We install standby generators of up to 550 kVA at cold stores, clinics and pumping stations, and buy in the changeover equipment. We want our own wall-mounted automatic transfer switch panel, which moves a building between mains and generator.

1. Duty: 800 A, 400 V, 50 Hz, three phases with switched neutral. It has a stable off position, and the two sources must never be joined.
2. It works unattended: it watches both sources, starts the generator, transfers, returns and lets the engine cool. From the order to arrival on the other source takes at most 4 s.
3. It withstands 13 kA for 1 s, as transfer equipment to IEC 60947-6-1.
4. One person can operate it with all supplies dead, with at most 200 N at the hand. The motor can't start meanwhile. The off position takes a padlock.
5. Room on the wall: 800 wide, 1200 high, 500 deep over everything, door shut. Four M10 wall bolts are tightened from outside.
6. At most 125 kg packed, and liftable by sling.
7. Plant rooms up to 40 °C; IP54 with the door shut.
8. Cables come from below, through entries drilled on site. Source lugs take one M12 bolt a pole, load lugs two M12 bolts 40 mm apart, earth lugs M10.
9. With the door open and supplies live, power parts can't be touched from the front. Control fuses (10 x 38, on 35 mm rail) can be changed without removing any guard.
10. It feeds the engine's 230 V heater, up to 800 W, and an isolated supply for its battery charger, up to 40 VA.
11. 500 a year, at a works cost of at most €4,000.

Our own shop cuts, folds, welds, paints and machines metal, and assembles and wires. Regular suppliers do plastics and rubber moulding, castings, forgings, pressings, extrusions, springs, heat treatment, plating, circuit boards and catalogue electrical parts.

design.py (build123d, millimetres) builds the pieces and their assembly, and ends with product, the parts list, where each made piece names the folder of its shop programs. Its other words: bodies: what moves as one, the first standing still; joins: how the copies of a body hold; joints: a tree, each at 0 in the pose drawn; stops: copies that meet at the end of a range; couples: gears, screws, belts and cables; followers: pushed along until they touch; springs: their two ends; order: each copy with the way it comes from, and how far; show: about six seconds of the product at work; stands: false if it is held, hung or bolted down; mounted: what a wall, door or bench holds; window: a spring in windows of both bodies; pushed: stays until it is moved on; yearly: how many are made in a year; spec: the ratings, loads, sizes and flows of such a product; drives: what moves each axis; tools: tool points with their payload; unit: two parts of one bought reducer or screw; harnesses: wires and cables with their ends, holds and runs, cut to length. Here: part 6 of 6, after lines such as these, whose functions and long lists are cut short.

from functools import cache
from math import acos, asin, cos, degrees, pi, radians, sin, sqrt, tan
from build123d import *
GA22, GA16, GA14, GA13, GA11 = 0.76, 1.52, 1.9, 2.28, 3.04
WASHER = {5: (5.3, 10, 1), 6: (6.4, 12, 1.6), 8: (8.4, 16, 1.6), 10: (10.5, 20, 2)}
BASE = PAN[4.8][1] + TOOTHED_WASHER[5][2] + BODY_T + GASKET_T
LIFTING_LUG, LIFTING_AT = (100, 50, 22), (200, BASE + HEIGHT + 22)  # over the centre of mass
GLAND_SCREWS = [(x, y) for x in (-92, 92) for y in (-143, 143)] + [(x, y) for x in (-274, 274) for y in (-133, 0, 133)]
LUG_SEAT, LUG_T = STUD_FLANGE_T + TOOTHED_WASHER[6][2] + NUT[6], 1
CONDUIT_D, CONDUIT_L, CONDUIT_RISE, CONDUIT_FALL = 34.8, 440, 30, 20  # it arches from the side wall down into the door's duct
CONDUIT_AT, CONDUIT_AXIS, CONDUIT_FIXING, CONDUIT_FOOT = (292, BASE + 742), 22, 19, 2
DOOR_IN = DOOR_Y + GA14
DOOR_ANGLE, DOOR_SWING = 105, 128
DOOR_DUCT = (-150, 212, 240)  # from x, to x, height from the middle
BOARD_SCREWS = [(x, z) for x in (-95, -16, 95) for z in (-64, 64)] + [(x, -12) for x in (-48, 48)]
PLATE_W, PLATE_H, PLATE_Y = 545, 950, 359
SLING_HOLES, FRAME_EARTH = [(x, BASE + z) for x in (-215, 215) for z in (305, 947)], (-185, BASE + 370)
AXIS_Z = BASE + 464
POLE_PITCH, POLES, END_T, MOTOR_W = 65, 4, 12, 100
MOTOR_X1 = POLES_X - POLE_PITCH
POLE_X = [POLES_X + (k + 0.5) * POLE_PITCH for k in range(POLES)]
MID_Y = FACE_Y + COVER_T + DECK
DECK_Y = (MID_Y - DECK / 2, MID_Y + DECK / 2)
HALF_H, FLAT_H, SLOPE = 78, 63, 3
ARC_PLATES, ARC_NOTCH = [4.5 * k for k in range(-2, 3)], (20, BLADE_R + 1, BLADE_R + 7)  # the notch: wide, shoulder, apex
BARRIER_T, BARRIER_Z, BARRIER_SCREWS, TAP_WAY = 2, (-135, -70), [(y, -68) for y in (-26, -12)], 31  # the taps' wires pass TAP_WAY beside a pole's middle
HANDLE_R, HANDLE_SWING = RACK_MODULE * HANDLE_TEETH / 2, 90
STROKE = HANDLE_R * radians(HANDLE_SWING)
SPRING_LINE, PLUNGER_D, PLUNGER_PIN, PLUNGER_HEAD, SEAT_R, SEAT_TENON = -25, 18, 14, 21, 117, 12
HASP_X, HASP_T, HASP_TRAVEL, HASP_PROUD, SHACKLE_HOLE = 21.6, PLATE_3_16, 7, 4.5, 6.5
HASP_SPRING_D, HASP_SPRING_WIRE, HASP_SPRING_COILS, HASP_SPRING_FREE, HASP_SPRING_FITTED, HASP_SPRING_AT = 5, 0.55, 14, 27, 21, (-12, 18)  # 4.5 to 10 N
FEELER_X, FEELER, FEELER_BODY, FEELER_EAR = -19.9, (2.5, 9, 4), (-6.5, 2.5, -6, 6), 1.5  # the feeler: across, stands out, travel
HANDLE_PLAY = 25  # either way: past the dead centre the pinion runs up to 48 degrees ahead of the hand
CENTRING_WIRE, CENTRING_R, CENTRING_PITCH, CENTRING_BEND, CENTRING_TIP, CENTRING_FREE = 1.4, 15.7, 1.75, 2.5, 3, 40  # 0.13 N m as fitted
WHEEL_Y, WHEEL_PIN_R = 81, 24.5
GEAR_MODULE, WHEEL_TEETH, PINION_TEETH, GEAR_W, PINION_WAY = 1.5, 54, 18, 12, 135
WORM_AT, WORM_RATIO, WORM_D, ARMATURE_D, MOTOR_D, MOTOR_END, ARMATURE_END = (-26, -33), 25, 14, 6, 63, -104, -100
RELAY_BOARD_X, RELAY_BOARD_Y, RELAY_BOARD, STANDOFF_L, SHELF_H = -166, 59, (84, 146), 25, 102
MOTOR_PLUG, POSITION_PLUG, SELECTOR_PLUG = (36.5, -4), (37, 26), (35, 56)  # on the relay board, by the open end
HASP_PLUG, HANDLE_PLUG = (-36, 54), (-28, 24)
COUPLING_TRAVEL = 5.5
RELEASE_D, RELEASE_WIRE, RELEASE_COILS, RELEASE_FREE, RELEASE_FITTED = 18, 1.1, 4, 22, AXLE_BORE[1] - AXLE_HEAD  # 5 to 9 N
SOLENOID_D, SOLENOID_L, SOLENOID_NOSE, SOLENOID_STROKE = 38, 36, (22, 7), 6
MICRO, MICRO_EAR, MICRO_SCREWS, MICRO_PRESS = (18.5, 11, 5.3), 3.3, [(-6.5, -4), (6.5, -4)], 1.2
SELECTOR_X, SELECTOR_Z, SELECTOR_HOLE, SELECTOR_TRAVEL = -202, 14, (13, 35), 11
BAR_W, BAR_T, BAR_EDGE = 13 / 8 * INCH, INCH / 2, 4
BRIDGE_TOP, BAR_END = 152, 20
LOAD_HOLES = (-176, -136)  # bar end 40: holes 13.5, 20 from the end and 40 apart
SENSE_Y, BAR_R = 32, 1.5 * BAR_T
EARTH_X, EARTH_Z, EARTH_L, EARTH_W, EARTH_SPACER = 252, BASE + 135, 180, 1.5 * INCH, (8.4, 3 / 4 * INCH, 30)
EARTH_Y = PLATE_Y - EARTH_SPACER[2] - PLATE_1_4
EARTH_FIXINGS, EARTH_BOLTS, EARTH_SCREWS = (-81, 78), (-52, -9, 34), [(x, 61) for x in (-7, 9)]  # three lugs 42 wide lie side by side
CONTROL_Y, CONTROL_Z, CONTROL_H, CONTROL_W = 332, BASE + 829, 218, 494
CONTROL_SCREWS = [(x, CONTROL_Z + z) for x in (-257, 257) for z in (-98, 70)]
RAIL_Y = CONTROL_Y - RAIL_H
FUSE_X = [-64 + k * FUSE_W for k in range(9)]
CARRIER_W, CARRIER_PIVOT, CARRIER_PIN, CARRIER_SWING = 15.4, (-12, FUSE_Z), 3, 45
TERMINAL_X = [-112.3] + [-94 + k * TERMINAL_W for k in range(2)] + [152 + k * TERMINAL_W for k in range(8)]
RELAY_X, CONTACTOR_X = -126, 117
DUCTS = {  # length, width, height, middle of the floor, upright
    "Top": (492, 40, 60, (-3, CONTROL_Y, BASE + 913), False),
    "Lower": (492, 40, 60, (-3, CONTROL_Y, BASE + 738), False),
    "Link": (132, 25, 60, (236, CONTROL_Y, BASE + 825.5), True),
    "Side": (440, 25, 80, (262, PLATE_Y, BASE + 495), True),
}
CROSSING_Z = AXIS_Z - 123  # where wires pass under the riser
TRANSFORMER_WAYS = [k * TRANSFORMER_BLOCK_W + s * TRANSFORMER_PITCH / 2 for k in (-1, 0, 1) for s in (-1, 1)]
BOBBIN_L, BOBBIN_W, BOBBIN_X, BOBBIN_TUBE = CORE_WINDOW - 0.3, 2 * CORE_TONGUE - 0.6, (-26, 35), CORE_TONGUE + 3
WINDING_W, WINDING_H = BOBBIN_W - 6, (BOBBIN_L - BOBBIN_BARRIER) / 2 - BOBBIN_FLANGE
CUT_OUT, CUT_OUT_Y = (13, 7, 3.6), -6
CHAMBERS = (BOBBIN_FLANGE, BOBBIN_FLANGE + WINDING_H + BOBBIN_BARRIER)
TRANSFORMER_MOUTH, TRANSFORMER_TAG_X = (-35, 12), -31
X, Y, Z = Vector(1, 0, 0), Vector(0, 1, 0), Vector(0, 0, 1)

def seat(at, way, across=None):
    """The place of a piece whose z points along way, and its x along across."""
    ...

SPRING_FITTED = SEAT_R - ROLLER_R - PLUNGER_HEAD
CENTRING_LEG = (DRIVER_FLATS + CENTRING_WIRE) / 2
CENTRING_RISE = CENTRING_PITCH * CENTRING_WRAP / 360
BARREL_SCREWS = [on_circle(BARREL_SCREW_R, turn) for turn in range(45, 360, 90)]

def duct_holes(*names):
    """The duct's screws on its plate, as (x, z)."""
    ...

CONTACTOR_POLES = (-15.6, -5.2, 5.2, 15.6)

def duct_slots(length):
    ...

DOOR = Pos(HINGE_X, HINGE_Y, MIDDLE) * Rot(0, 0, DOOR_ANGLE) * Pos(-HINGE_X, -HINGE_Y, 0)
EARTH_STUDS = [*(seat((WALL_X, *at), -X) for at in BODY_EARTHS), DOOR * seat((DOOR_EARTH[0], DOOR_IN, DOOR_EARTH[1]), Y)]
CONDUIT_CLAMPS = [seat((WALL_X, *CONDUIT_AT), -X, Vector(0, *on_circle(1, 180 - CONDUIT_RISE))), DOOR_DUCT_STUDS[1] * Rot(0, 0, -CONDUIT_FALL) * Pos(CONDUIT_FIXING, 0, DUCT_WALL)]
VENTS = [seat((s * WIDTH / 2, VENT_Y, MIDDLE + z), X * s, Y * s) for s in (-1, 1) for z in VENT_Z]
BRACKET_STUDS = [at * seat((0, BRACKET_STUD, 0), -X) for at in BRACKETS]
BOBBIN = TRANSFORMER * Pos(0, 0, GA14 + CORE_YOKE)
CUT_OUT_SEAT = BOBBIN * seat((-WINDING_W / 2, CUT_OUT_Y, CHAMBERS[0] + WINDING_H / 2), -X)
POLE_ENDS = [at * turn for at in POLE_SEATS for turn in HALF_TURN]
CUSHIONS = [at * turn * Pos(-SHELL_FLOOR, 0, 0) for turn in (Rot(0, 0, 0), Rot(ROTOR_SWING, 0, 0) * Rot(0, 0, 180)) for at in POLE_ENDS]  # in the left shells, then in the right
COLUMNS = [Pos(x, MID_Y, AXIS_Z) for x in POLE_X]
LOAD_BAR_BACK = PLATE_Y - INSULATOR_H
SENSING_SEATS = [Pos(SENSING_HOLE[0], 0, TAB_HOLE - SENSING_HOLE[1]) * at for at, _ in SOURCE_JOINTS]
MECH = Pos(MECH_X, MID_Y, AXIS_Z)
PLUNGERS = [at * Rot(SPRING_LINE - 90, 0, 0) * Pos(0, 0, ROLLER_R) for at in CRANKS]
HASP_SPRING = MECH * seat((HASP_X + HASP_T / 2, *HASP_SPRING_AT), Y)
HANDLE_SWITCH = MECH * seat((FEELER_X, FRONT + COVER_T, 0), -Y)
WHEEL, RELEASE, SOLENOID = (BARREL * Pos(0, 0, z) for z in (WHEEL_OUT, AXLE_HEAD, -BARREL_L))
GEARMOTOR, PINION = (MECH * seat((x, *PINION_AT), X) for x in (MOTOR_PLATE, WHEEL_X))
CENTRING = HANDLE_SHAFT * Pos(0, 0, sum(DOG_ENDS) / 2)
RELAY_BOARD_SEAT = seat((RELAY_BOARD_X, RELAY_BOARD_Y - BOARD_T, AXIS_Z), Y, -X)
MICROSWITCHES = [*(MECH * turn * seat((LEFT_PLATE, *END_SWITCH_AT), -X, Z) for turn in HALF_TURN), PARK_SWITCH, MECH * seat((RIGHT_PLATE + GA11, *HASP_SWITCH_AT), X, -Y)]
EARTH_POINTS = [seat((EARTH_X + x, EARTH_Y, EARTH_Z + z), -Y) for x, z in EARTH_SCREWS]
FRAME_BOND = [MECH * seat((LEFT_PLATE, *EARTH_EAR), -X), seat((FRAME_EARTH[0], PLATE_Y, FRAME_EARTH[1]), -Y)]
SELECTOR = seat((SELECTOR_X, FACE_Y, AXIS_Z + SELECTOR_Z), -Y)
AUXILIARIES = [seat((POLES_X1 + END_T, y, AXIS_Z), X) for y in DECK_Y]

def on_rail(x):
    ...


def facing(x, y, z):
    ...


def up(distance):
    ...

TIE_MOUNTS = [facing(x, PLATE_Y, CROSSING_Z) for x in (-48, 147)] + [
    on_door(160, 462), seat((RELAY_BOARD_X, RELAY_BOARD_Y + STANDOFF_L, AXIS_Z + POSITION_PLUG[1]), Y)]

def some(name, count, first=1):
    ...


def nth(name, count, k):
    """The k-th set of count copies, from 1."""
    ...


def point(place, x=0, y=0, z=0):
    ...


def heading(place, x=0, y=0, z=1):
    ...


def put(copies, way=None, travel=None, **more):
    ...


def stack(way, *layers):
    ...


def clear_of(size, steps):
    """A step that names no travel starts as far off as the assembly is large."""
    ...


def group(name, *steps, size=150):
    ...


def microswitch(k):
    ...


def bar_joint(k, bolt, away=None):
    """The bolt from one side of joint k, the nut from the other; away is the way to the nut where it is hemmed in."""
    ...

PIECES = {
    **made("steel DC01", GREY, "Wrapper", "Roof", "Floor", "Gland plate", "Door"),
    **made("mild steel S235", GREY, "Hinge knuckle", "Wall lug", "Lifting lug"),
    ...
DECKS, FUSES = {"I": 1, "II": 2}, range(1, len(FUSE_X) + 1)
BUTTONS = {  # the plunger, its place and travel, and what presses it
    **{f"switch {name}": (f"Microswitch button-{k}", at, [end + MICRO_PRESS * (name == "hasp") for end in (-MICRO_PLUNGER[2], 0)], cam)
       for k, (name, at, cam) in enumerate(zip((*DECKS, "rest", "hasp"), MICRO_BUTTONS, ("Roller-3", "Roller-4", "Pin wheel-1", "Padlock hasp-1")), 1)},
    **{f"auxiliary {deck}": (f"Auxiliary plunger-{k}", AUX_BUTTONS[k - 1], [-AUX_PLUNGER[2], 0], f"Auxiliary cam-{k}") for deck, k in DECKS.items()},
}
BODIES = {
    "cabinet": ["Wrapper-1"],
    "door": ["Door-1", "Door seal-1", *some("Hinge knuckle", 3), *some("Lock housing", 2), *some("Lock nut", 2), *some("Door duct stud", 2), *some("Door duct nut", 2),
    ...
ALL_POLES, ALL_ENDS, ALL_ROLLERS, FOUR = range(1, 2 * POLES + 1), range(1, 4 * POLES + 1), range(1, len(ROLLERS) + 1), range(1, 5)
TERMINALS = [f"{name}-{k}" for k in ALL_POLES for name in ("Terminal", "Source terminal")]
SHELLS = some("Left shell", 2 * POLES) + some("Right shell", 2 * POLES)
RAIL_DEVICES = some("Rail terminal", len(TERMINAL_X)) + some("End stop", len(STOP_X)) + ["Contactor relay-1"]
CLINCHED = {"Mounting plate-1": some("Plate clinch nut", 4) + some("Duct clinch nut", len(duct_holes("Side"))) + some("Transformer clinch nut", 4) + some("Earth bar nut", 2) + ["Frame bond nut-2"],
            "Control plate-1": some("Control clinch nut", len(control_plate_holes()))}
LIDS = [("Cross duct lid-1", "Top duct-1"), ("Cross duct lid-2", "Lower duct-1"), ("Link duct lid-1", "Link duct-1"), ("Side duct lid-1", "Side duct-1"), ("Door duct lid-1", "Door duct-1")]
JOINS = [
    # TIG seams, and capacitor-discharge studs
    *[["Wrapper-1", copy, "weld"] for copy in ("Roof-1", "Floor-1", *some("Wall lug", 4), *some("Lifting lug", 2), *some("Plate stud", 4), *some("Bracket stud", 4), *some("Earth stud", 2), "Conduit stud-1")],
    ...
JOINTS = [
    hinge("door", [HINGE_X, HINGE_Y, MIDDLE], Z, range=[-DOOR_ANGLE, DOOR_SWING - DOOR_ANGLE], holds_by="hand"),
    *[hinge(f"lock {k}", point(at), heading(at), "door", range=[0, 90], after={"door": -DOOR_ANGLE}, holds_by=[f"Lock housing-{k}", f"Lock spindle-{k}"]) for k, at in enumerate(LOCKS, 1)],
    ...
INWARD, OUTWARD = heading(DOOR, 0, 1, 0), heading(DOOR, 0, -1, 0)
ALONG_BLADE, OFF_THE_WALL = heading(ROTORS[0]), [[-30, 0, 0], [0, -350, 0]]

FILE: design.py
# Cams, tracks, gears, contacts and the wheel's axle are greased. Tie rods, pillars, the solenoid, and the screws of block, barrel and microswitches get thread lock.
# Ring lugs go under their bolts when these are fitted, though each harness is listed as one later step
ORDER = [
    *[group(f"chute {k}", put(f"Chute cheek-{2 * k - 1}"), *stack(X, nth("Arc plate", len(ARC_PLATES), k), f"Chute cheek-{2 * k}")) for k in ALL_ENDS],
    *[group(f"contact {k}", put(TERMINALS[k - 1]), put(f"Fixed contact-{k}", heading(at, z=-1))) for k, at in enumerate(POLE_ENDS, 1)],
    *[group(f"rotor {k}", put(f"Rotor-{k}"), *stack(ALONG_BLADE, nth("Contact blade", 2, k), nth("Contact spring", 2, k)), put(f"Contact pin-{k}", X)) for k in ALL_POLES],
    *[group(f"shell {k}", put(shell), put(nth("Rotor cushion", 2, k), heading(CUSHIONS[2 * k - 1], 1, 0, 0))) for k, shell in enumerate(SHELLS, 1)],
    *[group(f"pole {k}", put(f"@shell {k}"), *stack(X, f"@contact {2 * k - 1}", f"@contact {2 * k}", [f"@rotor {k}", f"@chute {2 * k - 1}", f"@chute {2 * k}"]),
            *([put(f"Window liner-{k}", -Y), put(f"Window pane-{k}", X)] if k <= POLES else []), put(f"@shell {2 * POLES + k}", X),
            *([put(f"Pole cover-{k}", -Y)] if k <= POLES else []),
            *stack(heading(SENSING_SEATS[k - 1]), f"Sensing washer-{k}", f"Sensing screw-{k}"), *bar_joint(3 * POLES + k, f"Bar bolt-{POLES + k}")) for k in ALL_POLES],
    *[group(f"roller {k}", put(f"Roller-{k}"), put(f"Needle bearing-{k}", X)) for k in ALL_ROLLERS],
    # A fitter's hexagon screw M6 x 25 with a wide washer starts 8 deep and draws each abutment 14 down on its spring. Once the frame's nuts are tight,
    # a flat spanner from the plates' edge takes it out
    *[group(f"plunger {k}", put(f"Plunger-{k}"), put(f"@roller {k}", heading(at, z=-1)), put([f"Roller pin-{k}", f"Plunger pin-{k}"], X),
            *stack(heading(at), f"Snap spring-{k}", f"Abutment-{k}")) for k, at in enumerate(PLUNGERS, 1)],
    *[group(f"crank {k}", put(f"Crank shaft-{k}"), *stack(-X, f"Snap cam-{k}", f"Arm sleeve-{k}"), put(f"Cam sleeve-{k}", X), put(f"@plunger {k}", heading(at))) for k, at in enumerate(PLUNGERS, 1)],
    *[group(f"arm {k}", put(f"Crank arm-{k}"), put(f"Crank pin-{k}", -X)) for k in (1, 2)],
    group("handle shaft", put("Pinion shaft-1"), *stack(Y, "Centring spring-1", "Handle pinion-1")),
    group("slide", put("Cam slide-1"), *stack(X, "Rack-1", some("Guide pin", 2), "@roller 5", "@roller 6"), *stack(-X, "@roller 3", "@roller 4"), put(some("Roller clip", 4), -Y, 20)),
    group("middle plate", put("Middle plate-1"), put(nth("Crank bush", 2, 2), X)),
    group("left plate", put("Left plate-1"), put([*some("Motor stud", 2), "Frame bond nut-1"], X), *stack(-X, microswitch(1), microswitch(2), some("Microswitch screw", 4))),
    group("wheel", put("Pin wheel-1"), put(["Bearing inner ring-2", "Bearing outer ring-2"], -X),
          *stack(X, "Bearing spacer-1", ["Bearing inner ring-1", "Bearing outer ring-1"], "Wheel pin-1")),
    group("drive", put(["Gearmotor case-1", "Gearmotor shaft-1", "Gearmotor worm-1"]), put("Pinion key-1", heading(PINION, 1, 0, 0)),
          *stack(X, "Motor plate-1", some("Gearmotor washer", 3), some("Gearmotor screw", 3), "Motor pinion-1"),
          put("Axle barrel-1", -X), put(some("Barrel screw", len(BARREL_SCREWS)), X), *stack(-X, "Release spring-1", "Wheel axle-1", ["Solenoid case-1", "Solenoid plunger-1"]),
          *stack(X, some("Park switch spacer", 2), microswitch(3), some("Park switch screw", 2), "@wheel"), put("Axle clip-1", -Y)),
    group("relay board", put("Relay board-1"), put("Status header-1", Y)),
    group("board bracket", put("Board bracket-1"), put(some("Board standoff", 4) + ["Tie mount-4"], Y)),
    group("motor housing", put("Motor housing-1"), put(["Selector body-1", "Selector knob-1"], -Y), put("Instruction label-1", -Y)),
    group("mechanism housing", put("Mechanism housing-1"), put("Padlock hasp-1", path=[[-HASP_T - 0.5, 0, 0], [0, 11, 0], [-100, 0, 0]]), put("Hasp spring-1", -X), put(some("Type label", 2), Z)),
    group("mechanism cover", put("Mechanism cover-1"), *stack(Y, "Front bush-1", ["Handle switch-1", "Handle switch button-1"], some("Handle switch screw", 2)), put("Name strip-1", -Y)),
    *[group(name.lower(), put(f"{name}-1"), put(nth("Foot bolt", 2, k), -out), *stack(out, f"Switch foot-{k}", nth("Foot nut", 2, k)))
      for k, name, out in ((1, "Motor end cover", -X), (2, "Pole end cover", X))],
    group("handle", put("Handle spindle-1"), put("Emergency handle-1", -Z)),
    group("switch", put("Right plate-1"), *stack(-X, some("Clinch nut", 4), nth("Crank bush", 2, 1), some("Buffer pin", 4), "Bearing block-1"),
          *stack(X, some("Block screw", 2), some("Front frame screw", 2) + some("Rear frame screw", 2)),
          *stack(-X, some("Long spacer", 4), "@crank 1", "@crank 2", "@arm 1", "@arm 2", some("Buffer", 4), "@middle plate", nth("Block screw", 2, 2)), put("@handle shaft", -Y),
          *stack(-X, some("Short spacer", 4), "@slide", "@left plate", "@board bracket", some("Frame nut", 2), some("Motor spacer", 4), "@drive", some("Pillar", 4)),
          *stack(-Y, "@relay board", some("Relay board screw", 4)),
          *stack(X, some("Drive disc", 2), microswitch(4), nth("Microswitch screw", 2, 3), "@mechanism housing", some("Tie rod", 4), some("Rod sleeve", 4),
                 *[f"@pole {k}" for k in ALL_POLES], some("Auxiliary cam", 2), "@pole end cover",
                 some("Tie rod washer", 4), some("Tie rod nut", 4), *[[f"Auxiliary contact-{k}", f"Auxiliary plunger-{k}"] for k in (1, 2)], some("Auxiliary screw", 4)),
          *stack(-Y, "@mechanism cover", some("Mechanism cover screw", 4), "Handle socket-1", "Socket lock washer-1", "Socket screw-1"),
          *stack(-X, "@motor housing", "@motor end cover", some("End cover screw", 4), "Frame bond washer-1", "Frame bond bolt-1"),
          put("Status plug-1", Z),
          *[step for k in FOUR for step in (put(f"Bridge bar-{k}", Z), *bar_joint(2 * k - 1, f"Bridge bolt-{2 * k - 1}", X * 320), *bar_joint(2 * k, f"Bridge bolt-{2 * k}", X * 320))], size=330),
    *[group(f"load bar {k}", put(f"Load bar-{k}"), put(f"Tap screw-{k}", Z),
            *bar_joint(5 * POLES + k, f"Bar bolt-{3 * POLES + k}"), *bar_joint(6 * POLES + k, f"Bar bolt-{4 * POLES + k}")) for k in FOUR],
    *[group(f"insulator {k}", put(nth("Insulator insert", 2, k)), put(f"Insulator-{k}", in_place="poured")) for k in FOUR],
    group("coil", put("Bobbin-1"), put(["Primary winding-1", "Secondary winding-1"], in_place="wound"), put("Thermal cut-out-1", -X), put("Transformer terminals-1", -Y)),
    group("transformer", put("Transformer foot-1"), *stack(-Y, "Transformer core-1", "@coil", "Transformer yoke-1", "Voltage label-1")),
    group("earth bar", put("Earth bar-1"), put(some("Earth terminal bolt", 3), Y), *stack(-Y, some("Earth terminal washer", 3), some("Earth terminal nut", 3), some("Earth screw washer", 2), some("Earth screw", 2))),
    group("control plate", put("Control plate-1"), put(CLINCHED["Control plate-1"], Y)),
    group("plate", put("Mounting plate-1"), put(CLINCHED["Mounting plate-1"], Y), *stack(-Y, ["Plate label-1", "Earth label-1", "Earth bar label-1", *some("Tie mount", 2)], "Frame bond washer-2", "Frame bond bolt-2", some("Riser", 2)),
          *[put(nth(name, 2, k), path=[[0, -25, 0], [40 * way, 0, 0], [0, -100, 0]]) for name in ("Riser washer", "Riser bolt") for k, way in ((1, 1), (2, -1))],
          *[put(f"@insulator {k}", -Y) for k in FOUR], *stack(Y, some("Riser nut", 4), some("Insulator washer", 4), some("Insulator foot bolt", 4)),
          *stack(-Y, *[f"@load bar {k}" for k in FOUR], nth("Insulator washer", 4, 2), some("Insulator head bolt", 4), "@switch", nth("Riser washer", 4, 2), nth("Riser bolt", 4, 2)),
          *[put(f"Riser nut-{k}", path=[[0, 20, 0], [0, 0, 600 * (-1) ** k]]) for k in range(5, 9)],
          put("Source barrier-1", -Z), put(some("Barrier screw", 2), X),
          *[step for k in FOUR for step in bar_joint(2 * POLES + k, f"Bar bolt-{k}", X * 320)],
          *stack(-Y, some("Earth spacer", 2), "@earth bar", some("Earth bar bolt", 2)),
          *stack(-Y, "@control plate", some("Control plate washer", 4), some("Control plate screw", 4), "Serial label-1", "DIN rail-1", some("Rail washer", 3), some("Rail screw", 3),
                 [duct for _, duct in LIDS[:4]], some("Duct screw", len(duct_holes(*DUCTS))), *RAIL_DEVICES, ["Relay socket-1", "Start relay-1"],
                 *[[f"Fuse {name}-{k}" for name in ("holder", "carrier", "link")] for k in FUSES], "@transformer", some("Transformer screw", 4)), size=400),
    group("controller board", put("Controller board-1"), put("Display-1", OUTWARD)),
    group("controller", put("Controller bezel-1"), *stack(INWARD, "Display window-1", "Keypad-1", "@controller board", some("Controller board screw", len(BOARD_SCREWS)), "Bezel gasket-1")),
    group("door", put("Door-1"), *stack(INWARD, some("Hinge knuckle", 3), some("Door duct stud", 2) + ["Earth stud-3"], "Door seal-1", "Earth stud washer-3", "Earth stud nut-3"),
          *stack(OUTWARD, ["Lock housing-1", "Lock spindle-1"], ["Lock housing-2", "Lock spindle-2"], "@controller"),
          *stack(INWARD, some("Lock nut", 2), some("Lock cam", 2), some("Lock cam washer", 2), some("Lock cam screw", 2), "Controller cover-1", some("Controller clamp", 4), some("Controller clamp screw", 4),
                 "Door duct-1", ["Rating plate-1", "Diagram sheet-1", "Door label-1", "Tie mount-3"]),
          put("Conduit clamp-2", path=[heading(DOOR, 0, 11, 0), heading(DOOR, 40, 0, 0), heading(DOOR, 0, 100, 0)]), put(some("Door duct nut", 2), INWARD)),
    *[group(f"bracket {k}", put(f"Guard bracket-{k}"), put(f"Guard clinch nut-{k}", Y)) for k in FOUR],
    *[group(f"vent {k}", put(f"Vent frame-{k}"), put(f"Vent gasket-{k}", heading(at, z=-1))) for k, at in enumerate(VENTS, 1)],
    group("guard", put("Guard-1"), put("Warning sign-1", -Y), *stack(Z, "Handle clip-1", some("Clip screw", 2)), *stack(-Z, some("Clip washer", 2), some("Clip nut", 2))),
    put("Wrapper-1"), put("Floor-1", -Z), put("Roof-1", Z), put(some("Plate stud", 4), -Y),
    put(some("Wall lug", 4), Y), put("Lifting lug-1", -X), put("Lifting lug-2", X),
    *[put(copies, path=[[40 * way, 0, 0], [0, -100, 0]]) for way, copies in ((1, nth("Bracket stud", 2, 1)), (-1, nth("Bracket stud", 2, 2)))],
    put([*some("Earth stud", 2), "Conduit stud-1"], path=OFF_THE_WALL),
    *stack(-Z, "Gland gasket-1", "Gland plate-1", some("Gland plate washer", len(GLAND_SCREWS)), some("Gland plate screw", len(GLAND_SCREWS))),
    *[put(some(name, 2), path=OFF_THE_WALL) for name in ("Earth stud washer", "Earth stud nut")],
    put(some("Plate spacer", 4), -Y), put("@plate", -Y), *stack(-Y, some("Plate washer", 4), some("Plate nut", 4)),
    put("Conduit clamp-1", path=[[-11, 0, 0], [0, -80, 0], [-20, 0, 0], [0, -300, 0]]), put("Conduit nut-1", path=[[-30, 0, 0], [0, 0, -40], [0, -350, 0]]),
    *[step for k, at in enumerate(VENTS, 1) for step in stack(heading(at), f"@vent {k}", f"Filter mat-{k}", f"Vent grille-{k}")],
    put(some("Hinge leaf", 3), X), put(some("Hinge screw", 6), path=[[-20, 0, 0], [0, -40, 0]]),
    put("@door", OUTWARD), put("Hinge pin-1", path=[[0, 0, 80], [0, 0, 0.1]]), put(["Hinge pin-2", "Hinge pin-3"], -Z, 80),
    put(some("Earth lug nut", 2), path=OFF_THE_WALL), put("Earth lug nut-3", INWARD),
    put([lid for lid, _ in LIDS[:3]], -Y), put("Side duct lid-1", path=[[0, -100, 0], [-5, 0, 0], [0, -250, 0]]), put("Door duct lid-1", INWARD),
    *[put(copy, path=[heading(at, z=75), [0, -100, 0]]) for k, at in enumerate(BRACKET_STUDS, 1) for copy in (f"@bracket {k}", f"Bracket nut-{k}")],
    *stack(-Y, "@guard", some("Guard washer", 4), some("Guard screw", 4)),
    put("@handle", -Y),
]


# ---------------------------------------------------------------- wiring
# Supplies
#   Mains and generator, 400/230 V 800 A: lower terminals of the front and the rear deck, neutral on the left.
#   Sensing and motor, 1.5 A: rings under screws of their own on those terminals, through F1-F3 and T1 (mains), F4-F6 and T2 (generator), all gG 2 A.
#   Battery of the generator, 12 V 0.5 A: T8 and T9, through F7, gG 2 A.
#   Load side, 230 V 4 A: taps on three load bars, through T3, F8 (gG 4 A, the heater alone) and F9 (aM 0.25 A, the transformer alone).
#   Ahead of their fuses, the taps of both sources and the battery run in double-insulated, short-circuit-proof single cores.
# Loads and inputs
#   Gearmotor, 230 V 1.2 A, 4 A inrush, and across it the coupling's solenoid, 0.2 A: supply plug, from the contactor relay K.
#   Its coil hangs on the generator, which so feeds the motor whenever it runs, however low the mains stands; when it is stopped, the mains does.
#   Orders I, 0 and II: controller to command plug. Selector, hasp and handle switch each cut the motor's relay; the status plug is the customer's.
#   Those three, and the microswitches for I, II and the pin wheel's rest, 12 V: leads to the relay board.
#   Auxiliary contacts I and II: control plug. Start relay S, 12 V: coil from the controller, contact to T10 and T11.
#   Engine heater, 230 V: T4 and T5. Battery charger, 230 V 50 VA: transformer, with a thermal cut-out in its primary, to T6 and T7.
#   Their PE goes under the earth bar's second screw.


def wire_end(copy, place, at=(0, 0, 0), out=(0, 0, 1), by="ferrule", **more):
    return {"on": copy, "by": by, "at": point(place, *at), "out": heading(place, *out), **more}


def ring(copy, d, place, out):
    return {"on": copy, "by": f"ring M{d}", "at": point(place), "out": list(Vector(out).normalized()), "row": heading(place)}


def plug(board, number):
    return {"board": f"{board} board-1", "ref": f"J{number}"}


def leads(copy, place, at, out, pitch):
    return wire_end(copy, place, at, out, "lead", pitch=pitch, row=heading(place, 1, 0, 0))


def transformer_ways(ways, x, z, out, by):
    place, rows = BOBBIN * up(BOBBIN_L), {str(k): TRANSFORMER_WAYS[k - 1] for k in ways}
    return wire_end("Transformer terminals-1", place, (x, sum(rows.values()) / len(rows), z), out, by, pins={k: point(place, x, y, z) for k, y in rows.items()})


def breakout(at, along):
    return {"at": list(at), "along": list(Vector(along).normalized())}


def tie(k, height):
    return {"tie": f"Tie mount-{k}", **breakout(point(TIE_MOUNTS[k - 1], z=height), heading(TIE_MOUNTS[k - 1], 1, 0, 0))}


def conduit_clamp(k):
    return {"by": f"Conduit clamp-{k}", **breakout(point(CONDUIT_CLAMPS[k - 1], z=CONDUIT_AXIS), heading(CONDUIT_CLAMPS[k - 1], 1, 0, 0))}


def dressed(start, end, *points, **more):
    return {"via": [start, 0, *map(list, points), end], "dressed": True, **more}


def in_duct(copy, *holds):
    return [{"via": [a, 0, b], "in": copy} for a, b in zip(holds, holds[1:])]


def chain(net, size, amps, *ends):
    pins = [name if "." in name else name + ".1" for name in ends]
    return [[net, a, b, size, amps] for a, b in zip(pins, pins[1:])]


# Clamps of the rail's devices: copy, x, height from the rail's middle, distance from its lips
RAIL_CLAMPS = {
    **{f"F{k}{end}": (f"Fuse holder-{k}", x, 39 * s, 22) for k, x in enumerate(FUSE_X, 1) for end, s in (("a", 1), ("b", -1))},
    **{f"T{k}a": (f"Rail terminal-{k}", x, 26, 16) for k, x in enumerate(TERMINAL_X, 1)},
    **{f"T{k}b": (f"Rail terminal-{k}", x, -26, 16) for k, x in enumerate(TERMINAL_X[:3], 1)},
    **{f"K{pin}": ("Contactor relay-1", CONTACTOR_X + x, 35 * s, 50) for s, pins in ((1, (13, 21, 31, 43)), (-1, (14, 22, 32, 44))) for pin, x in zip(pins, CONTACTOR_POLES)},
    **{f"KA{k}": ("Contactor relay-1", CONTACTOR_X + x, 40, 20) for k, x in enumerate(CONTACTOR_POLES[::3], 1)},
    **{f"S{pin}": ("Relay socket-1", RELAY_X + x, 42 * s, 12) for s, pins in ((1, (11, 14)), (-1, ("A1", "A2"))) for pin, x in zip(pins, (-4, 4))},
}
SLEEVED = ("T3a", "T3b", "T5a", "F8b", "F9b")  # what comes unfused from the load bars
TRUNK_Y, SIDE_X, SIDE_Y = CONTROL_Y - 30, DUCTS["Side"][3][0], PLATE_Y - 37
TOP_Z, LOWER_Z = DUCTS["Top"][3][2], DUCTS["Lower"][3][2]


def rail_wiring():
    """Each clamp's wire goes through the nearest slot of its duct, and joins the bundle there."""
    slots = [DUCTS["Top"][3][0] + x for x in duct_slots(DUCTS["Top"][0])[:-1]]
    ends, holds, runs = {}, {}, []
    for name, (copy, x, height, depth) in sorted(RAIL_CLAMPS.items(), key=lambda item: item[1][1]):
        s, duct, z = (1, "top", TOP_Z) if height > 0 else (-1, "lower", LOWER_Z)
        slot_x = min(slots, key=lambda at: abs(at - x))
        hold = f"{duct} {slots.index(slot_x) + 1}"
        ends[name] = wire_end(copy, on_rail(x), (0, height, depth), (0, s, 0))
        holds[hold] = breakout((slot_x + 12, TRUNK_Y, z), X)
        runs.append(dressed(name, hold, (slot_x, max(RAIL_Y - depth, TRUNK_Y - 14), z - s * 20), **({"cover": "white sleeve"} if name in SLEEVED else {})))
    for duct in ("Top", "Lower"):
        runs += in_duct(f"{duct} duct-1", *[name for name in holds if name.startswith(duct.lower())])
    return ends, holds, runs


RAIL_ENDS, RAIL_HOLDS, RAIL_RUNS = rail_wiring()
SOURCE_TAPS = [f"{source}{pole}" for source in "MG" for pole in ("N", 1, 2, 3)]
UNFUSED = [*((name, name, end, 1.5) for name, end in zip(SOURCE_TAPS, ("T1b", "F1b", "F2b", "F3b", "T2b", "F4b", "F5b", "F6b"))), ("BAT", "T8a", "F7b", 0.5)]
SENSED = ("M1F", "M2F", "M3F", "MN", "G1F", "G2F", "G3F", "GN")
UNDER_Z, TAP_LANES = AXIS_Z - HALF_H - 8, ((18, 16), (27, 28))
DOOR_ALONG = heading(DOOR, 1, 0, 0)


def tap_bundle(k):
    """Where the wire of source tap k joins its source's bundle; both lie behind the barrier."""
    past, behind = TAP_LANES[k // POLES]
    return POLE_X[k % POLES] + TAP_WAY + past, MID_Y + behind, UNDER_Z


def tap_way(k):
    """It runs between the poles, clear of the gas slots, and that of the mains through a notch of the barrier."""
    x = POLE_X[k % POLES] + TAP_WAY
    return [(x + 6, DECK_Y[0] + 22, UNDER_Z), (x, MID_Y, UNDER_Z)] * (k < POLES) + [tap_bundle(k)] * (k % POLES == 0)


PANEL = {
    "name": "Panel", "after": "Hinge pin-3",
    "ends": {
        **RAIL_ENDS,
        **{name: ring(f"Sensing screw-{k}", 4, at, X) for k, (name, at) in enumerate(zip(SOURCE_TAPS, SENSING_SEATS), 1)},
        **{name: ring(f"Tap screw-{k}", 5, COLUMNS[k - 1] * Pos(0, SENSE_Y, BRIDGE_TOP + BAR_T), (1, 0.6, 0)) for name, k in (("LN", 1), ("L2", 3), ("L3", 4))},
        "PE": ring("Earth screw-1", 5, EARTH_POINTS[0], (-1, 0, 0.5)),
        "transformer": transformer_ways((1, 2, 5, 6), *TRANSFORMER_MOUTH, (-1, 0, 0), "ferrule"),
        **{f"aux{k}{end}": wire_end(f"Auxiliary contact-{k}", at, (-8, 20 * s, 12), (0, s, 0)) for k, at in enumerate(AUXILIARIES, 1) for end, s in (("a", 1), ("b", -1))},
        "supply": plug("Relay", 2), "command": plug("Relay", 3),
        "cores": {"by": "strip", **breakout(point(CONDUIT_CLAMPS[0], -14, z=CONDUIT_AXIS), heading(CONDUIT_CLAMPS[0], 1, 0, 0))},
        "door cores": {"by": "strip", "body": "door", **breakout(point(DOOR, -10, DOOR_IN + 30, DOOR_DUCT[2]), DOOR_ALONG)},
        "battery": plug("Controller", 1), "control": plug("Controller", 2), "sensing": plug("Controller", 3),
    },
    "holds": {
        **RAIL_HOLDS,
        "corner": breakout((SIDE_X, SIDE_Y, BASE + 672), -Z),
        "load taps": breakout((SIDE_X, SIDE_Y, BASE + 635), -Z),
        "source taps": breakout((SIDE_X, SIDE_Y, BASE + 390), -Z),
        "tap tie": breakout((190, 240, BASE + 666), (1, 0.5, 0)),
        "tap fork": breakout((232, 278, BASE + 667), (1, 1.2, 0)),
        **{f"{name} fork": breakout(tap_bundle(k), X) for k, name in enumerate(SOURCE_TAPS) if k % POLES},
        "under": breakout((238, 262, AXIS_Z - 125), Y),
        "aux 1": breakout((236, DECK_Y[0] + 45, AXIS_Z + 50), Y),
        "aux 2": breakout((236, DECK_Y[1] + 38, AXIS_Z + 75), Z),
        "motor fork": breakout((-122, 110, AXIS_Z - 118), (1, 1.2, 0)),
        **{f"tie {k}": tie(k, 9) for k in (1, 2, 3)},
        "conduit start": conduit_clamp(1),
        "conduit end": conduit_clamp(2),
        **{f"door {k}": breakout(point(DOOR, x, DOOR_IN + 30, DOOR_DUCT[2]), DOOR_ALONG) for k, x in enumerate((130, 85), 1)},
    },
    "runs": [
        *RAIL_RUNS,
        dressed("top 22", "corner", (234, TRUNK_Y, TOP_Z - 8), (235, SIDE_Y - 4, LOWER_Z + 12), (SIDE_X, SIDE_Y, LOWER_Z - 8)),
        dressed("lower 19", "corner", (200, SIDE_Y - 4, LOWER_Z - 4), (SIDE_X, SIDE_Y, LOWER_Z - 4)),
        *in_duct("Side duct-1", "corner", "load taps", "source taps"),
        dressed("transformer", "lower 6", (-288, 295, BASE + 676), (-286, 298, BASE + 720), (-255, TRUNK_Y, LOWER_Z + 8), cover="sleeve"),
        dressed("LN", "tap tie", (88, 205, BASE + 652)),
        dressed("L2", "tap tie"),
        dressed("tap tie", "tap fork"),
        dressed("L3", "tap fork", (212, 215, BASE + 650)),
        dressed("tap fork", "load taps", (252, 304, BASE + 665)),
        *[dressed(name, f"{SOURCE_TAPS[k + (k % POLES == 0)]} fork", *tap_way(k)) for k, name in enumerate(SOURCE_TAPS)],
        *[dressed(f"{source}{k} fork", f"{source}{k + 1} fork") for source in "MG" for k in (1, 2)],
        dressed("M3 fork", "under", (264, 184, UNDER_Z - 5), cover="ties"),
        dressed("G3 fork", "under", (253, 192, UNDER_Z - 5), cover="ties"),
        dressed("under", "source taps", (240, 300, CROSSING_Z), (SIDE_X, SIDE_Y - 6, CROSSING_Z)),
        *[run for k, y in enumerate(DECK_Y, 1) for run in (dressed(f"aux{k}a", f"aux {k}"), dressed(f"aux{k}b", f"aux {k}", (236, y + 8, AXIS_Z - 42), (236, y + 24, AXIS_Z - 20), (236, y + 24, AXIS_Z + 25)))],
        dressed("aux 1", "aux 2", (236, DECK_Y[1] + 20, AXIS_Z + 52)),
        dressed("aux 2", "load taps", (236, 270, AXIS_Z + 122), (241, 302, BASE + 595), (SIDE_X, SIDE_Y - 6, BASE + 595)),
        dressed("supply", "motor fork", (-165, 72, AXIS_Z - 112)),
        dressed("command", "motor fork"),
        dressed("motor fork", "tie 1", (-90, 170, UNDER_Z - 4), (-88, 335, CROSSING_Z), cover="ties"),
        dressed("tie 1", "tie 2", cover="ties"),
        dressed("tie 2", "source taps", (215, 340, CROSSING_Z), (SIDE_X, 334, CROSSING_Z)),
        dressed("PE", "source taps", (200, 312, BASE + 206), (204, 310, BASE + 226), (233, 310, BASE + 260), (243, 314, BASE + 300), (SIDE_X, SIDE_Y, BASE + 312), cover="ties"),
        dressed("corner", "cores", (SIDE_X + 6, SIDE_Y - 2, BASE + 720)),
        ["cores", 14, "conduit start"],
        {"via": ["conduit start", CONDUIT_L, [245, 250, BASE + 785], [228, 200, BASE + 804], [234, 150, BASE + 808], [248, 85, BASE + 802], [254, 20, BASE + 786], [272, -40, BASE + 765], "conduit end"], "cover": "conduit 26"},
        *in_duct("Door duct-1", "conduit end", "door 1", "door 2", "door cores"),
        dressed("battery", "tie 3", point(DOOR, 20, 38, 445), point(DOOR, 70, 20, 466), cover="ties"),
        dressed("tie 3", "door 1", *[point(DOOR, x, 0, z) for x, z in ((200, 462), (218, 433), (235, 386), (227, 346), (204, 311), (171, 289), (111, 274), (111, 246))], cover="ties"),
        dressed("control", "door 2", point(DOOR, 52, 45, 290), point(DOOR, 60, 22, 260)),
        dressed("sensing", "door cores", point(DOOR, -36, 50, 290), point(DOOR, -39, 22, 260), point(DOOR, -30, 12, 240)),
    ],
    "wires": [
        *chain("M1F", "0.75 mm2 black", 1.5, "F1a", "K21", "cores.1"),
        *chain("MN", "0.75 mm2 black", 1.5, "T1a", "K31", "cores.4"),
        *chain("G1F", "0.75 mm2 black", 1.5, "F4a", "K13", "KA1", "cores.5"),
        *chain("GN", "0.75 mm2 black", 1.5, "T2a", "K43", "KA2", "cores.8"),
        *[wire for net, k, pin in (("M2F", 2, 2), ("M3F", 3, 3), ("G2F", 5, 6), ("G3F", 6, 7)) for wire in chain(net, "0.75 mm2 black", 0.01, f"F{k}a", f"cores.{pin}")],
        *[[net, f"door cores.{k}", f"sensing.{2 * k - 1}", "0.75 mm2 black", 0.01] for k, net in enumerate(SENSED, 1)],
        *chain("MOTOR_L", "0.75 mm2 black", 1.4, "K14", "K22", "supply.1"),
        *chain("MOTOR_N", "0.75 mm2 black", 1.4, "K32", "K44", "supply.2"),
        *chain("PE", "1.5 mm2 green-yellow", 0, "supply.3", "PE", "battery.1"),
        *chain("+12V", "1.5 mm2 black", 0.5, "F7a", "battery.2"),
        *chain("GND", "1.5 mm2 black", 0.5, "T9a", "battery.3"),
        *chain("GND", "0.75 mm2 black", 0.02, "control.5", "aux2b", "aux1b"),
        *chain("AT_I", "0.75 mm2 black", 0.01, "control.6", "aux1a"),
        *chain("AT_II", "0.75 mm2 black", 0.01, "control.7", "aux2a"),
        *chain("START", "0.75 mm2 black", 0.06, "control.8", "SA1"),
        *chain("GND", "0.75 mm2 black", 0.06, "control.9", "SA2"),
        *chain("RUN_1", "0.75 mm2 black", 1, "S11", "T10a"),
        *chain("RUN_2", "0.75 mm2 black", 1, "S14", "T11a"),
        *chain("LN", "4 mm2 blue", 4, "LN", "T3a"),
        *chain("L2", "4 mm2 brown", 4, "L2", "F8b"),
        *chain("L3", "4 mm2 grey", 0.25, "L3", "F9b"),
        *chain("L2F", "1.5 mm2 black", 4, "T4a", "F8a"),
        *chain("L3F", "1.5 mm2 black", 0.25, "F9a", "transformer.5"),
        *chain("LN", "1.5 mm2 black", 4, "transformer.6", "T3b", "T5a"),
        *chain("CHARGER_1", "1.5 mm2 black", 0.25, "transformer.1", "T6a"),
        *chain("CHARGER_2", "1.5 mm2 black", 0.25, "transformer.2", "T7a"),
    ],

    "cables": [  # their jackets keep 400 V and 12 V apart where they share a way
        *[{"kind": "1x1.5 short-circuit-proof cable, 1.8/3 kV", "d": 3.3, "from": start, "to": end, "cores": [[net, "1", "1", "black", amps]]} for net, start, end, amps in UNFUSED],
        {"kind": "8x0.75 control cable", "from": "cores", "to": "door cores", "cores": [[net, str(k), str(k), "black", 0.01] for k, net in enumerate(SENSED, 1)]},
        {"kind": "4x0.25 control cable", "from": "control", "to": "command",
         "cores": [[net, str(k), str(k), "black", 0.05] for k, net in enumerate(("ORDER", "GO_I", "GO_0", "GO_II"), 1)]},
    ],
}


def bond(name, start, end, *points, length=0, mm2=6):
    run = {"via": ["a", length, *map(list, points), "b"], "dressed": not length}
    return {"name": name, "after": "Hinge pin-3", "ends": {"a": start, "b": end}, "runs": [run], "wires": chain("PE", f"{mm2} mm2 green-yellow", 0, "a", "b")}


def winding_leads(name, chamber, y, ways, amps, *links, **more):
    start = wire_end(f"{name} winding-1", BOBBIN, (-WINDING_W / 2, y, CHAMBERS[chamber] + 2), (-1, 0, 0), "lead", pitch=3, row=heading(BOBBIN, 0, 1, 0))
    return {"name": f"{name} leads", "after": "Transformer terminals-1", "ends": {"winding": start, "tags": transformer_ways(ways, TRANSFORMER_TAG_X, 0, (0, 0, -1), "solder"), **more},
            "runs": [dressed("winding", "tags"), *[dressed(end, "tags", point(BOBBIN, TRANSFORMER_TAG_X, y, CHAMBERS[1] - 3)) for end in more]],
            "wires": [[*link, "AWG26 PTFE 600 V yellow", amps] for link in links]}


def interlock_leads(name, after, switch, number, at, nets, *points):
    """One of the three switches that lie in series with the coil of the motor's relay."""
    return {"name": f"{name} leads", "after": after, "ends": {"switch": switch, "board": plug("Relay", number)},
            "runs": [dressed("switch", "board", *points, point(RELAY_BOARD_SEAT, *at, -19))],
            "wires": [[net, f"board.{k}", f"switch.{k}", "0.25 mm2 red", 0.08] for k, net in enumerate(nets, 1)]}


POSITION_WAYS = {"I": [(-39, -15, -60), (-46, -22, -46), (-46, -24, -6)],
                 "II": [(-39, 15, 59), (-46, 14, 44), (-46, -18, 2)],
                 "REST": [(-56, WHEEL_Y, -46), (-56, 40, -46), (-52, 0, -4), (-46, -18, 0)]}
SPLICE_X, SPLICES = -205, {"A": 88, "B": 102}
HARNESSES = [
    PANEL,
    winding_leads("Primary", 0, 10, (4, 5, 6), 0.25, ("L3F", "tags.5", "cut_out.1"), ("L3T", "cut_out.2", "tags.4"), ("L3T", "tags.4", "winding.1"), ("LN", "winding.2", "tags.6"),
                  cut_out=wire_end("Thermal cut-out-1", CUT_OUT_SEAT, (CUT_OUT[0] / 2, 0, CUT_OUT[2] / 2), (1, 0, 0), "lead", pitch=3, row=heading(CUT_OUT_SEAT, 0, 1, 0))),
    winding_leads("Secondary", 1, -10, (1, 2), 0.22, ("CHARGER_1", "winding.1", "tags.1"), ("CHARGER_2", "winding.2", "tags.2")),
    {**bond("Frame bond", ring("Frame bond bolt-1", 8, FRAME_BOND[0], Y), ring("Frame bond bolt-2", 8, FRAME_BOND[1], X), (MOTOR_X1 - 6, PLATE_Y - 40, FRAME_EARTH[1]), mm2=16), "after": "Riser nut-8"},
    {**bond("Door bond", ring("Earth stud-1", 6, EARTH_STUDS[0] * up(LUG_SEAT), Z), ring("Earth stud-3", 6, EARTH_STUDS[2] * up(LUG_SEAT), Z),
            (255, 9, BASE + 100), (225, 8, BASE + 74), (232, 5, BASE + 51), (250, -4, BASE + 46), (266, -20, BASE + 86), length=265), "after": "Guard screw-4"},  # it is held aside while the guard goes in
    bond("Body bond", ring("Earth bar bolt-1", 8, facing(EARTH_X, EARTH_Y, EARTH_Z + EARTH_FIXINGS[0]), (0.4, 0, -1)),
         ring("Earth stud-2", 6, EARTH_STUDS[1] * up(LUG_SEAT), -Z), (272, 314, BASE + 16), (288, 286, BASE + 18)),
    {**bond("Control plate bond", ring("Earth bar bolt-2", 8, facing(EARTH_X, EARTH_Y, EARTH_Z + EARTH_FIXINGS[1]), (-0.35, 0, 1)),
            ring("Control plate screw-3", 6, facing(CONTROL_SCREWS[2][0], PLATE_Y - GA13 - WASHER[6][2], CONTROL_SCREWS[2][1]), -Z)),
     "runs": [{**dressed("a", "b", (239, 322, BASE + 248), *[(SIDE_X, 346, BASE + z) for z in (266, 680)]), "in": "Side duct-1"}]},
    {"name": "Motor leads", "after": "Relay board screw-4",
     "ends": {"motor": leads("Gearmotor case-1", GEARMOTOR * seat((WORM_AT[0], -45, WORM_AT[1]), Vector(-1, 0, -1), Y), (0, 0, MOTOR_D / 2), (0, 0, 1), 3),
              "solenoid": leads("Solenoid case-1", SOLENOID, (0, SOLENOID_D / 2, -22), (0, 1, 0), 3),
              **{name: {"by": "splice", **breakout((SPLICE_X, y, AXIS_Z + MOTOR_PLUG[1]), Y)} for name, y in SPLICES.items()}, "board": plug("Relay", 4)},
     "runs": [dressed("board", "A"), dressed("A", "B"), dressed("motor", "B"),
              dressed("solenoid", "B", (SPLICE_X, 208, AXIS_Z + 38), (SPLICE_X, 150, AXIS_Z + 36), cover="sleeve")],
     "wires": [[f"MOTOR_{name}", f"{name}.1", end, f"0.5 mm2 {colour}", amps] for k, (name, pin, colour) in enumerate((("A", 3, "red"), ("B", 1, "black")), 1)
               for end, amps in ((f"board.{pin}", 1.4), (f"motor.{k}", 1.2), (f"solenoid.{k}", 0.2))]},
    {"name": "Position leads", "after": "Relay board screw-4",
     "ends": {**{name: leads(f"Microswitch-{k}", at, (0, -MICRO[1], MICRO[2] / 2), (0, -1, 0), 2.5) for k, (name, at) in enumerate(zip(POSITION_WAYS, MICROSWITCHES), 1)},
              "board": plug("Relay", 5)},
     "holds": {"fork": breakout(point(MECH, -45, -32, 0), -Y), "tie": tie(4, 7)},
     "runs": [*[dressed(name, "fork", *[point(MECH, *at) for at in way]) for name, way in POSITION_WAYS.items()],
              dressed("fork", "tie", point(MECH, -47, -47, 4), point(MECH, -66, -48, POSITION_PLUG[1])),
              dressed("tie", "board", point(RELAY_BOARD_SEAT, *POSITION_PLUG, STANDOFF_L + 9))],
     "wires": [wire for k, name in enumerate(POSITION_WAYS, 1) for wire in (
         [f"POS_{name}", f"board.{2 * k - 1}", f"{name}.1", "0.25 mm2 blue", 0.005], ["0V", f"board.{2 * k}", f"{name}.2", "0.25 mm2 black", 0.005])]},
    interlock_leads("Selector", "@motor housing", leads("Selector body-1", SELECTOR, (0, SELECTOR_HOLE[1] / 2, -11), (0, 1, 0), 3),
                    6, SELECTOR_PLUG, ("+12V_UNIT", "SELECTED"), (SELECTOR_X, 38.5, AXIS_Z + 44)),
    interlock_leads("Hasp", "Microswitch screw-6", leads("Microswitch-4", MICROSWITCHES[3], (0, -MICRO[1], MICRO[2] / 2), (0, -1, 0), 2.5),
                    8, HASP_PLUG, ("SELECTED", "UNLOCKED"), *[point(MECH, *at) for at in ((24.5, -86, 59), (23, -97.5, 56), (0, -98, 55), (-34, -98.5, 54))]),
    interlock_leads("Handle", "@mechanism cover", leads("Handle switch-1", HANDLE_SWITCH * Rot(0, 0, 90), (0, -FEELER_BODY[0], -5), (0, 1, 0), 2.5),
                    9, HANDLE_PLUG, ("UNLOCKED", "AUTO"), point(MECH, -44, -99, 4)),
]

product = {
    "name": "Automatic transfer switch panel, 800 A, four poles",
    "yearly": 500,
    "pieces": PIECES,
    "bodies": BODIES,
    "joins": JOINS,
    "joints": JOINTS,
    "stops": [{"joint": "door", "at": -DOOR_ANGLE, "between": ["Door seal-1", "Wrapper-1"]},
              {"joint": "door", "at": DOOR_SWING - DOOR_ANGLE, "between": ["Door-1", "Hinge leaf-2"]},
              *[{"joint": "selector", "at": at, "between": ["Selector knob-1", "Selector body-1"]} for at in (0, SELECTOR_TRAVEL)],
              {"joint": "solenoid", "at": 0, "between": ["Solenoid plunger-1", "Solenoid case-1"]},
              {"joint": "coupling", "at": COUPLING_TRAVEL, "between": ["Wheel axle-1", "Axle barrel-1"]},
              *[{"joint": "handle shaft", "at": at, "between": ["Pinion shaft-1", "Handle pinion-1"]} for at in (-HANDLE_PLAY, HANDLE_PLAY)],
              *[{"joint": "hasp", "at": at, "between": ["Padlock hasp-1", "Mechanism housing-1"]} for at in (0, HASP_TRAVEL)],
              *[{"joint": "handle switch", "at": at, "between": ["Handle switch button-1", "Handle switch-1"]} for at in (0, FEELER[2])],
              *[{"joint": f"fuse {k}", "at": CARRIER_SWING, "between": [f"Fuse carrier-{k}", f"Fuse holder-{k}"]} for k in FUSES]],
    "couples": [{"follows": "motor", "drive": "pin wheel", "ratio": -WHEEL_TEETH / PINION_TEETH, "between": ["Motor pinion-1", "Pin wheel-1"]},
                {"follows": "worm", "drive": "motor", "ratio": WORM_RATIO, "between": ["Gearmotor worm-1", "Gearmotor shaft-1"], "unit": True},
                {"follows": "handle pinion", "drive": "cam slide", "ratio": HANDLE_SWING / STROKE, "between": ["Handle pinion-1", "Rack-1"]}],
    # Past the dead centre the snap spring throws crank, contacts and slide ahead of what pushes them, until the crank meets its buffer and the rotors their cushions
    "followers": [{"joint": "coupling", "between": ["Wheel axle-1", "Solenoid plunger-1"], "toward": -1},
                  {"joint": "cam slide", "between": ["Cam slide-1", "Wheel pin-1"], "pushed": True},
                  *[{"joint": f"crank {deck}", "between": [f"Crank pin-{k}", "Cam slide-1"], "pushed": True} for deck, k in DECKS.items()],
                  *[{"joint": f"plunger {deck}", "between": [f"Roller-{k}", f"Snap cam-{k}"], "toward": -1} for deck, k in DECKS.items()],
                  *[{"joint": f"contacts {deck}", "between": [nth("Rotor", POLES, k)[0], f"Drive disc-{k}"], "pushed": True} for deck, k in DECKS.items()],
                  *[{"joint": name, "between": [button, cam], "toward": 1} for name, (button, _, _, cam) in BUTTONS.items()]],
    "springs": [*[{"copy": f"Snap spring-{k}", "from": [f"plunger {deck}", point(at, z=PLUNGER_HEAD)], "to": ["cabinet", point(at, z=PLUNGER_HEAD + SPRING_FITTED)]}
                  for (deck, k), at in zip(DECKS.items(), PLUNGERS)],
                {"copy": "Hasp spring-1", "from": ["cabinet", point(HASP_SPRING)], "to": ["hasp", point(HASP_SPRING, z=HASP_SPRING_FITTED)]},
                {"copy": "Release spring-1", "from": ["coupling", point(RELEASE)], "to": ["cabinet", point(RELEASE, z=RELEASE_FITTED)]},
                # either leg rides on the shaft while the other stays on the pinion, by the way it is turned
                {"copy": "Centring spring-1", "window": True, "from": ["handle pinion", point(CENTRING, CENTRING_TIP, -CENTRING_LEG, -CENTRING_RISE / 2)],
                 "to": ["handle shaft", point(CENTRING, CENTRING_TIP, CENTRING_LEG, CENTRING_RISE / 2)]}],
    # Winding the snap spring takes 23 to 31 N m for a seventh of a second (friction 0.1 to 0.24), or 115 to 165 N on the handle. The worm holds, and a resistor brakes the motor.
    # Supply, fuse, selector, hasp and fitted handle each drop the coupling. If that happens while the pin is winding a spring,
    # friction holds it in until the handle eases the slide onward; then the handle is free both ways.
    "drives": [{"joint": "pin wheel", "by": ["Gearmotor case-1", "Gearmotor shaft-1"], "rated": 24, "peak": 57, "speed": 270, "brake": False},
               {"joint": "solenoid", "by": ["Solenoid case-1", "Solenoid plunger-1"], "rated": 25, "peak": 25, "speed": 100, "brake": False}],
    "harnesses": HARNESSES,
    "order": clear_of(450, ORDER),
    "show": [{"move": {"selector": SELECTOR_TRAVEL}, "seconds": 0.4}, {"move": {"solenoid": COUPLING_TRAVEL}, "seconds": 0.1},
             {"move": {"pin wheel": 360}, "seconds": 1.4, "steady": True}, {"move": {"pin wheel": -360}, "seconds": 2.8, "steady": True}, {"move": {"solenoid": 0}, "seconds": 0.1},
             {"move": {"door": -DOOR_ANGLE}, "seconds": 1.5}, {"move": {"lock 1": 90, "lock 2": 90}, "seconds": 0.5}],
    "stands": False,
    "mounted": some("Wall lug", 4),
    # 12 kV holds for the main circuit without the sensing wires, and IP54 with the door shut
    "spec": {"volts": 400, "amps": 800, "hz": 50, "ka": 13, "bil_kv": 12, "watts_lost": 220, "cooling": "AN", "ip": "IP54",
             "grams": 110000,
             "size": [None, None, round(LIFTING_AT[1] + LIFTING_LUG[1] / 2)],
             "mates": [["DIN rail-1", "DIN rail"], ["Fuse holder-1", "DIN foot"], ["Contactor relay-1", "DIN foot"], ["Rail terminal-4", "DIN foot"],
                       ["Bar bolt-5", "stud M12"], ["Bar bolt-9", "stud M12"],
                       ["Load bar-1", "bar end 40", [POLE_X[0], LOAD_BAR_BACK, AXIS_Z + sum(LOAD_HOLES) / 2], list(Y)],
                       ["Earth terminal bolt-1", "stud M10"]],
             "swap": {"pull": list(-Y), "grip": "Fuse holder-1", "release": "latch", "live": False, "tools": True},
             # in degrees and N mm: the blades lie full on the knives from 55 of their 60 degrees, and rub with 5.5 N m
             "work": [{"drive": "pin wheel", "by": "motor", "out": "contacts I", "travel": 55, "newtons": 5500, "rated": 57000}]},
}
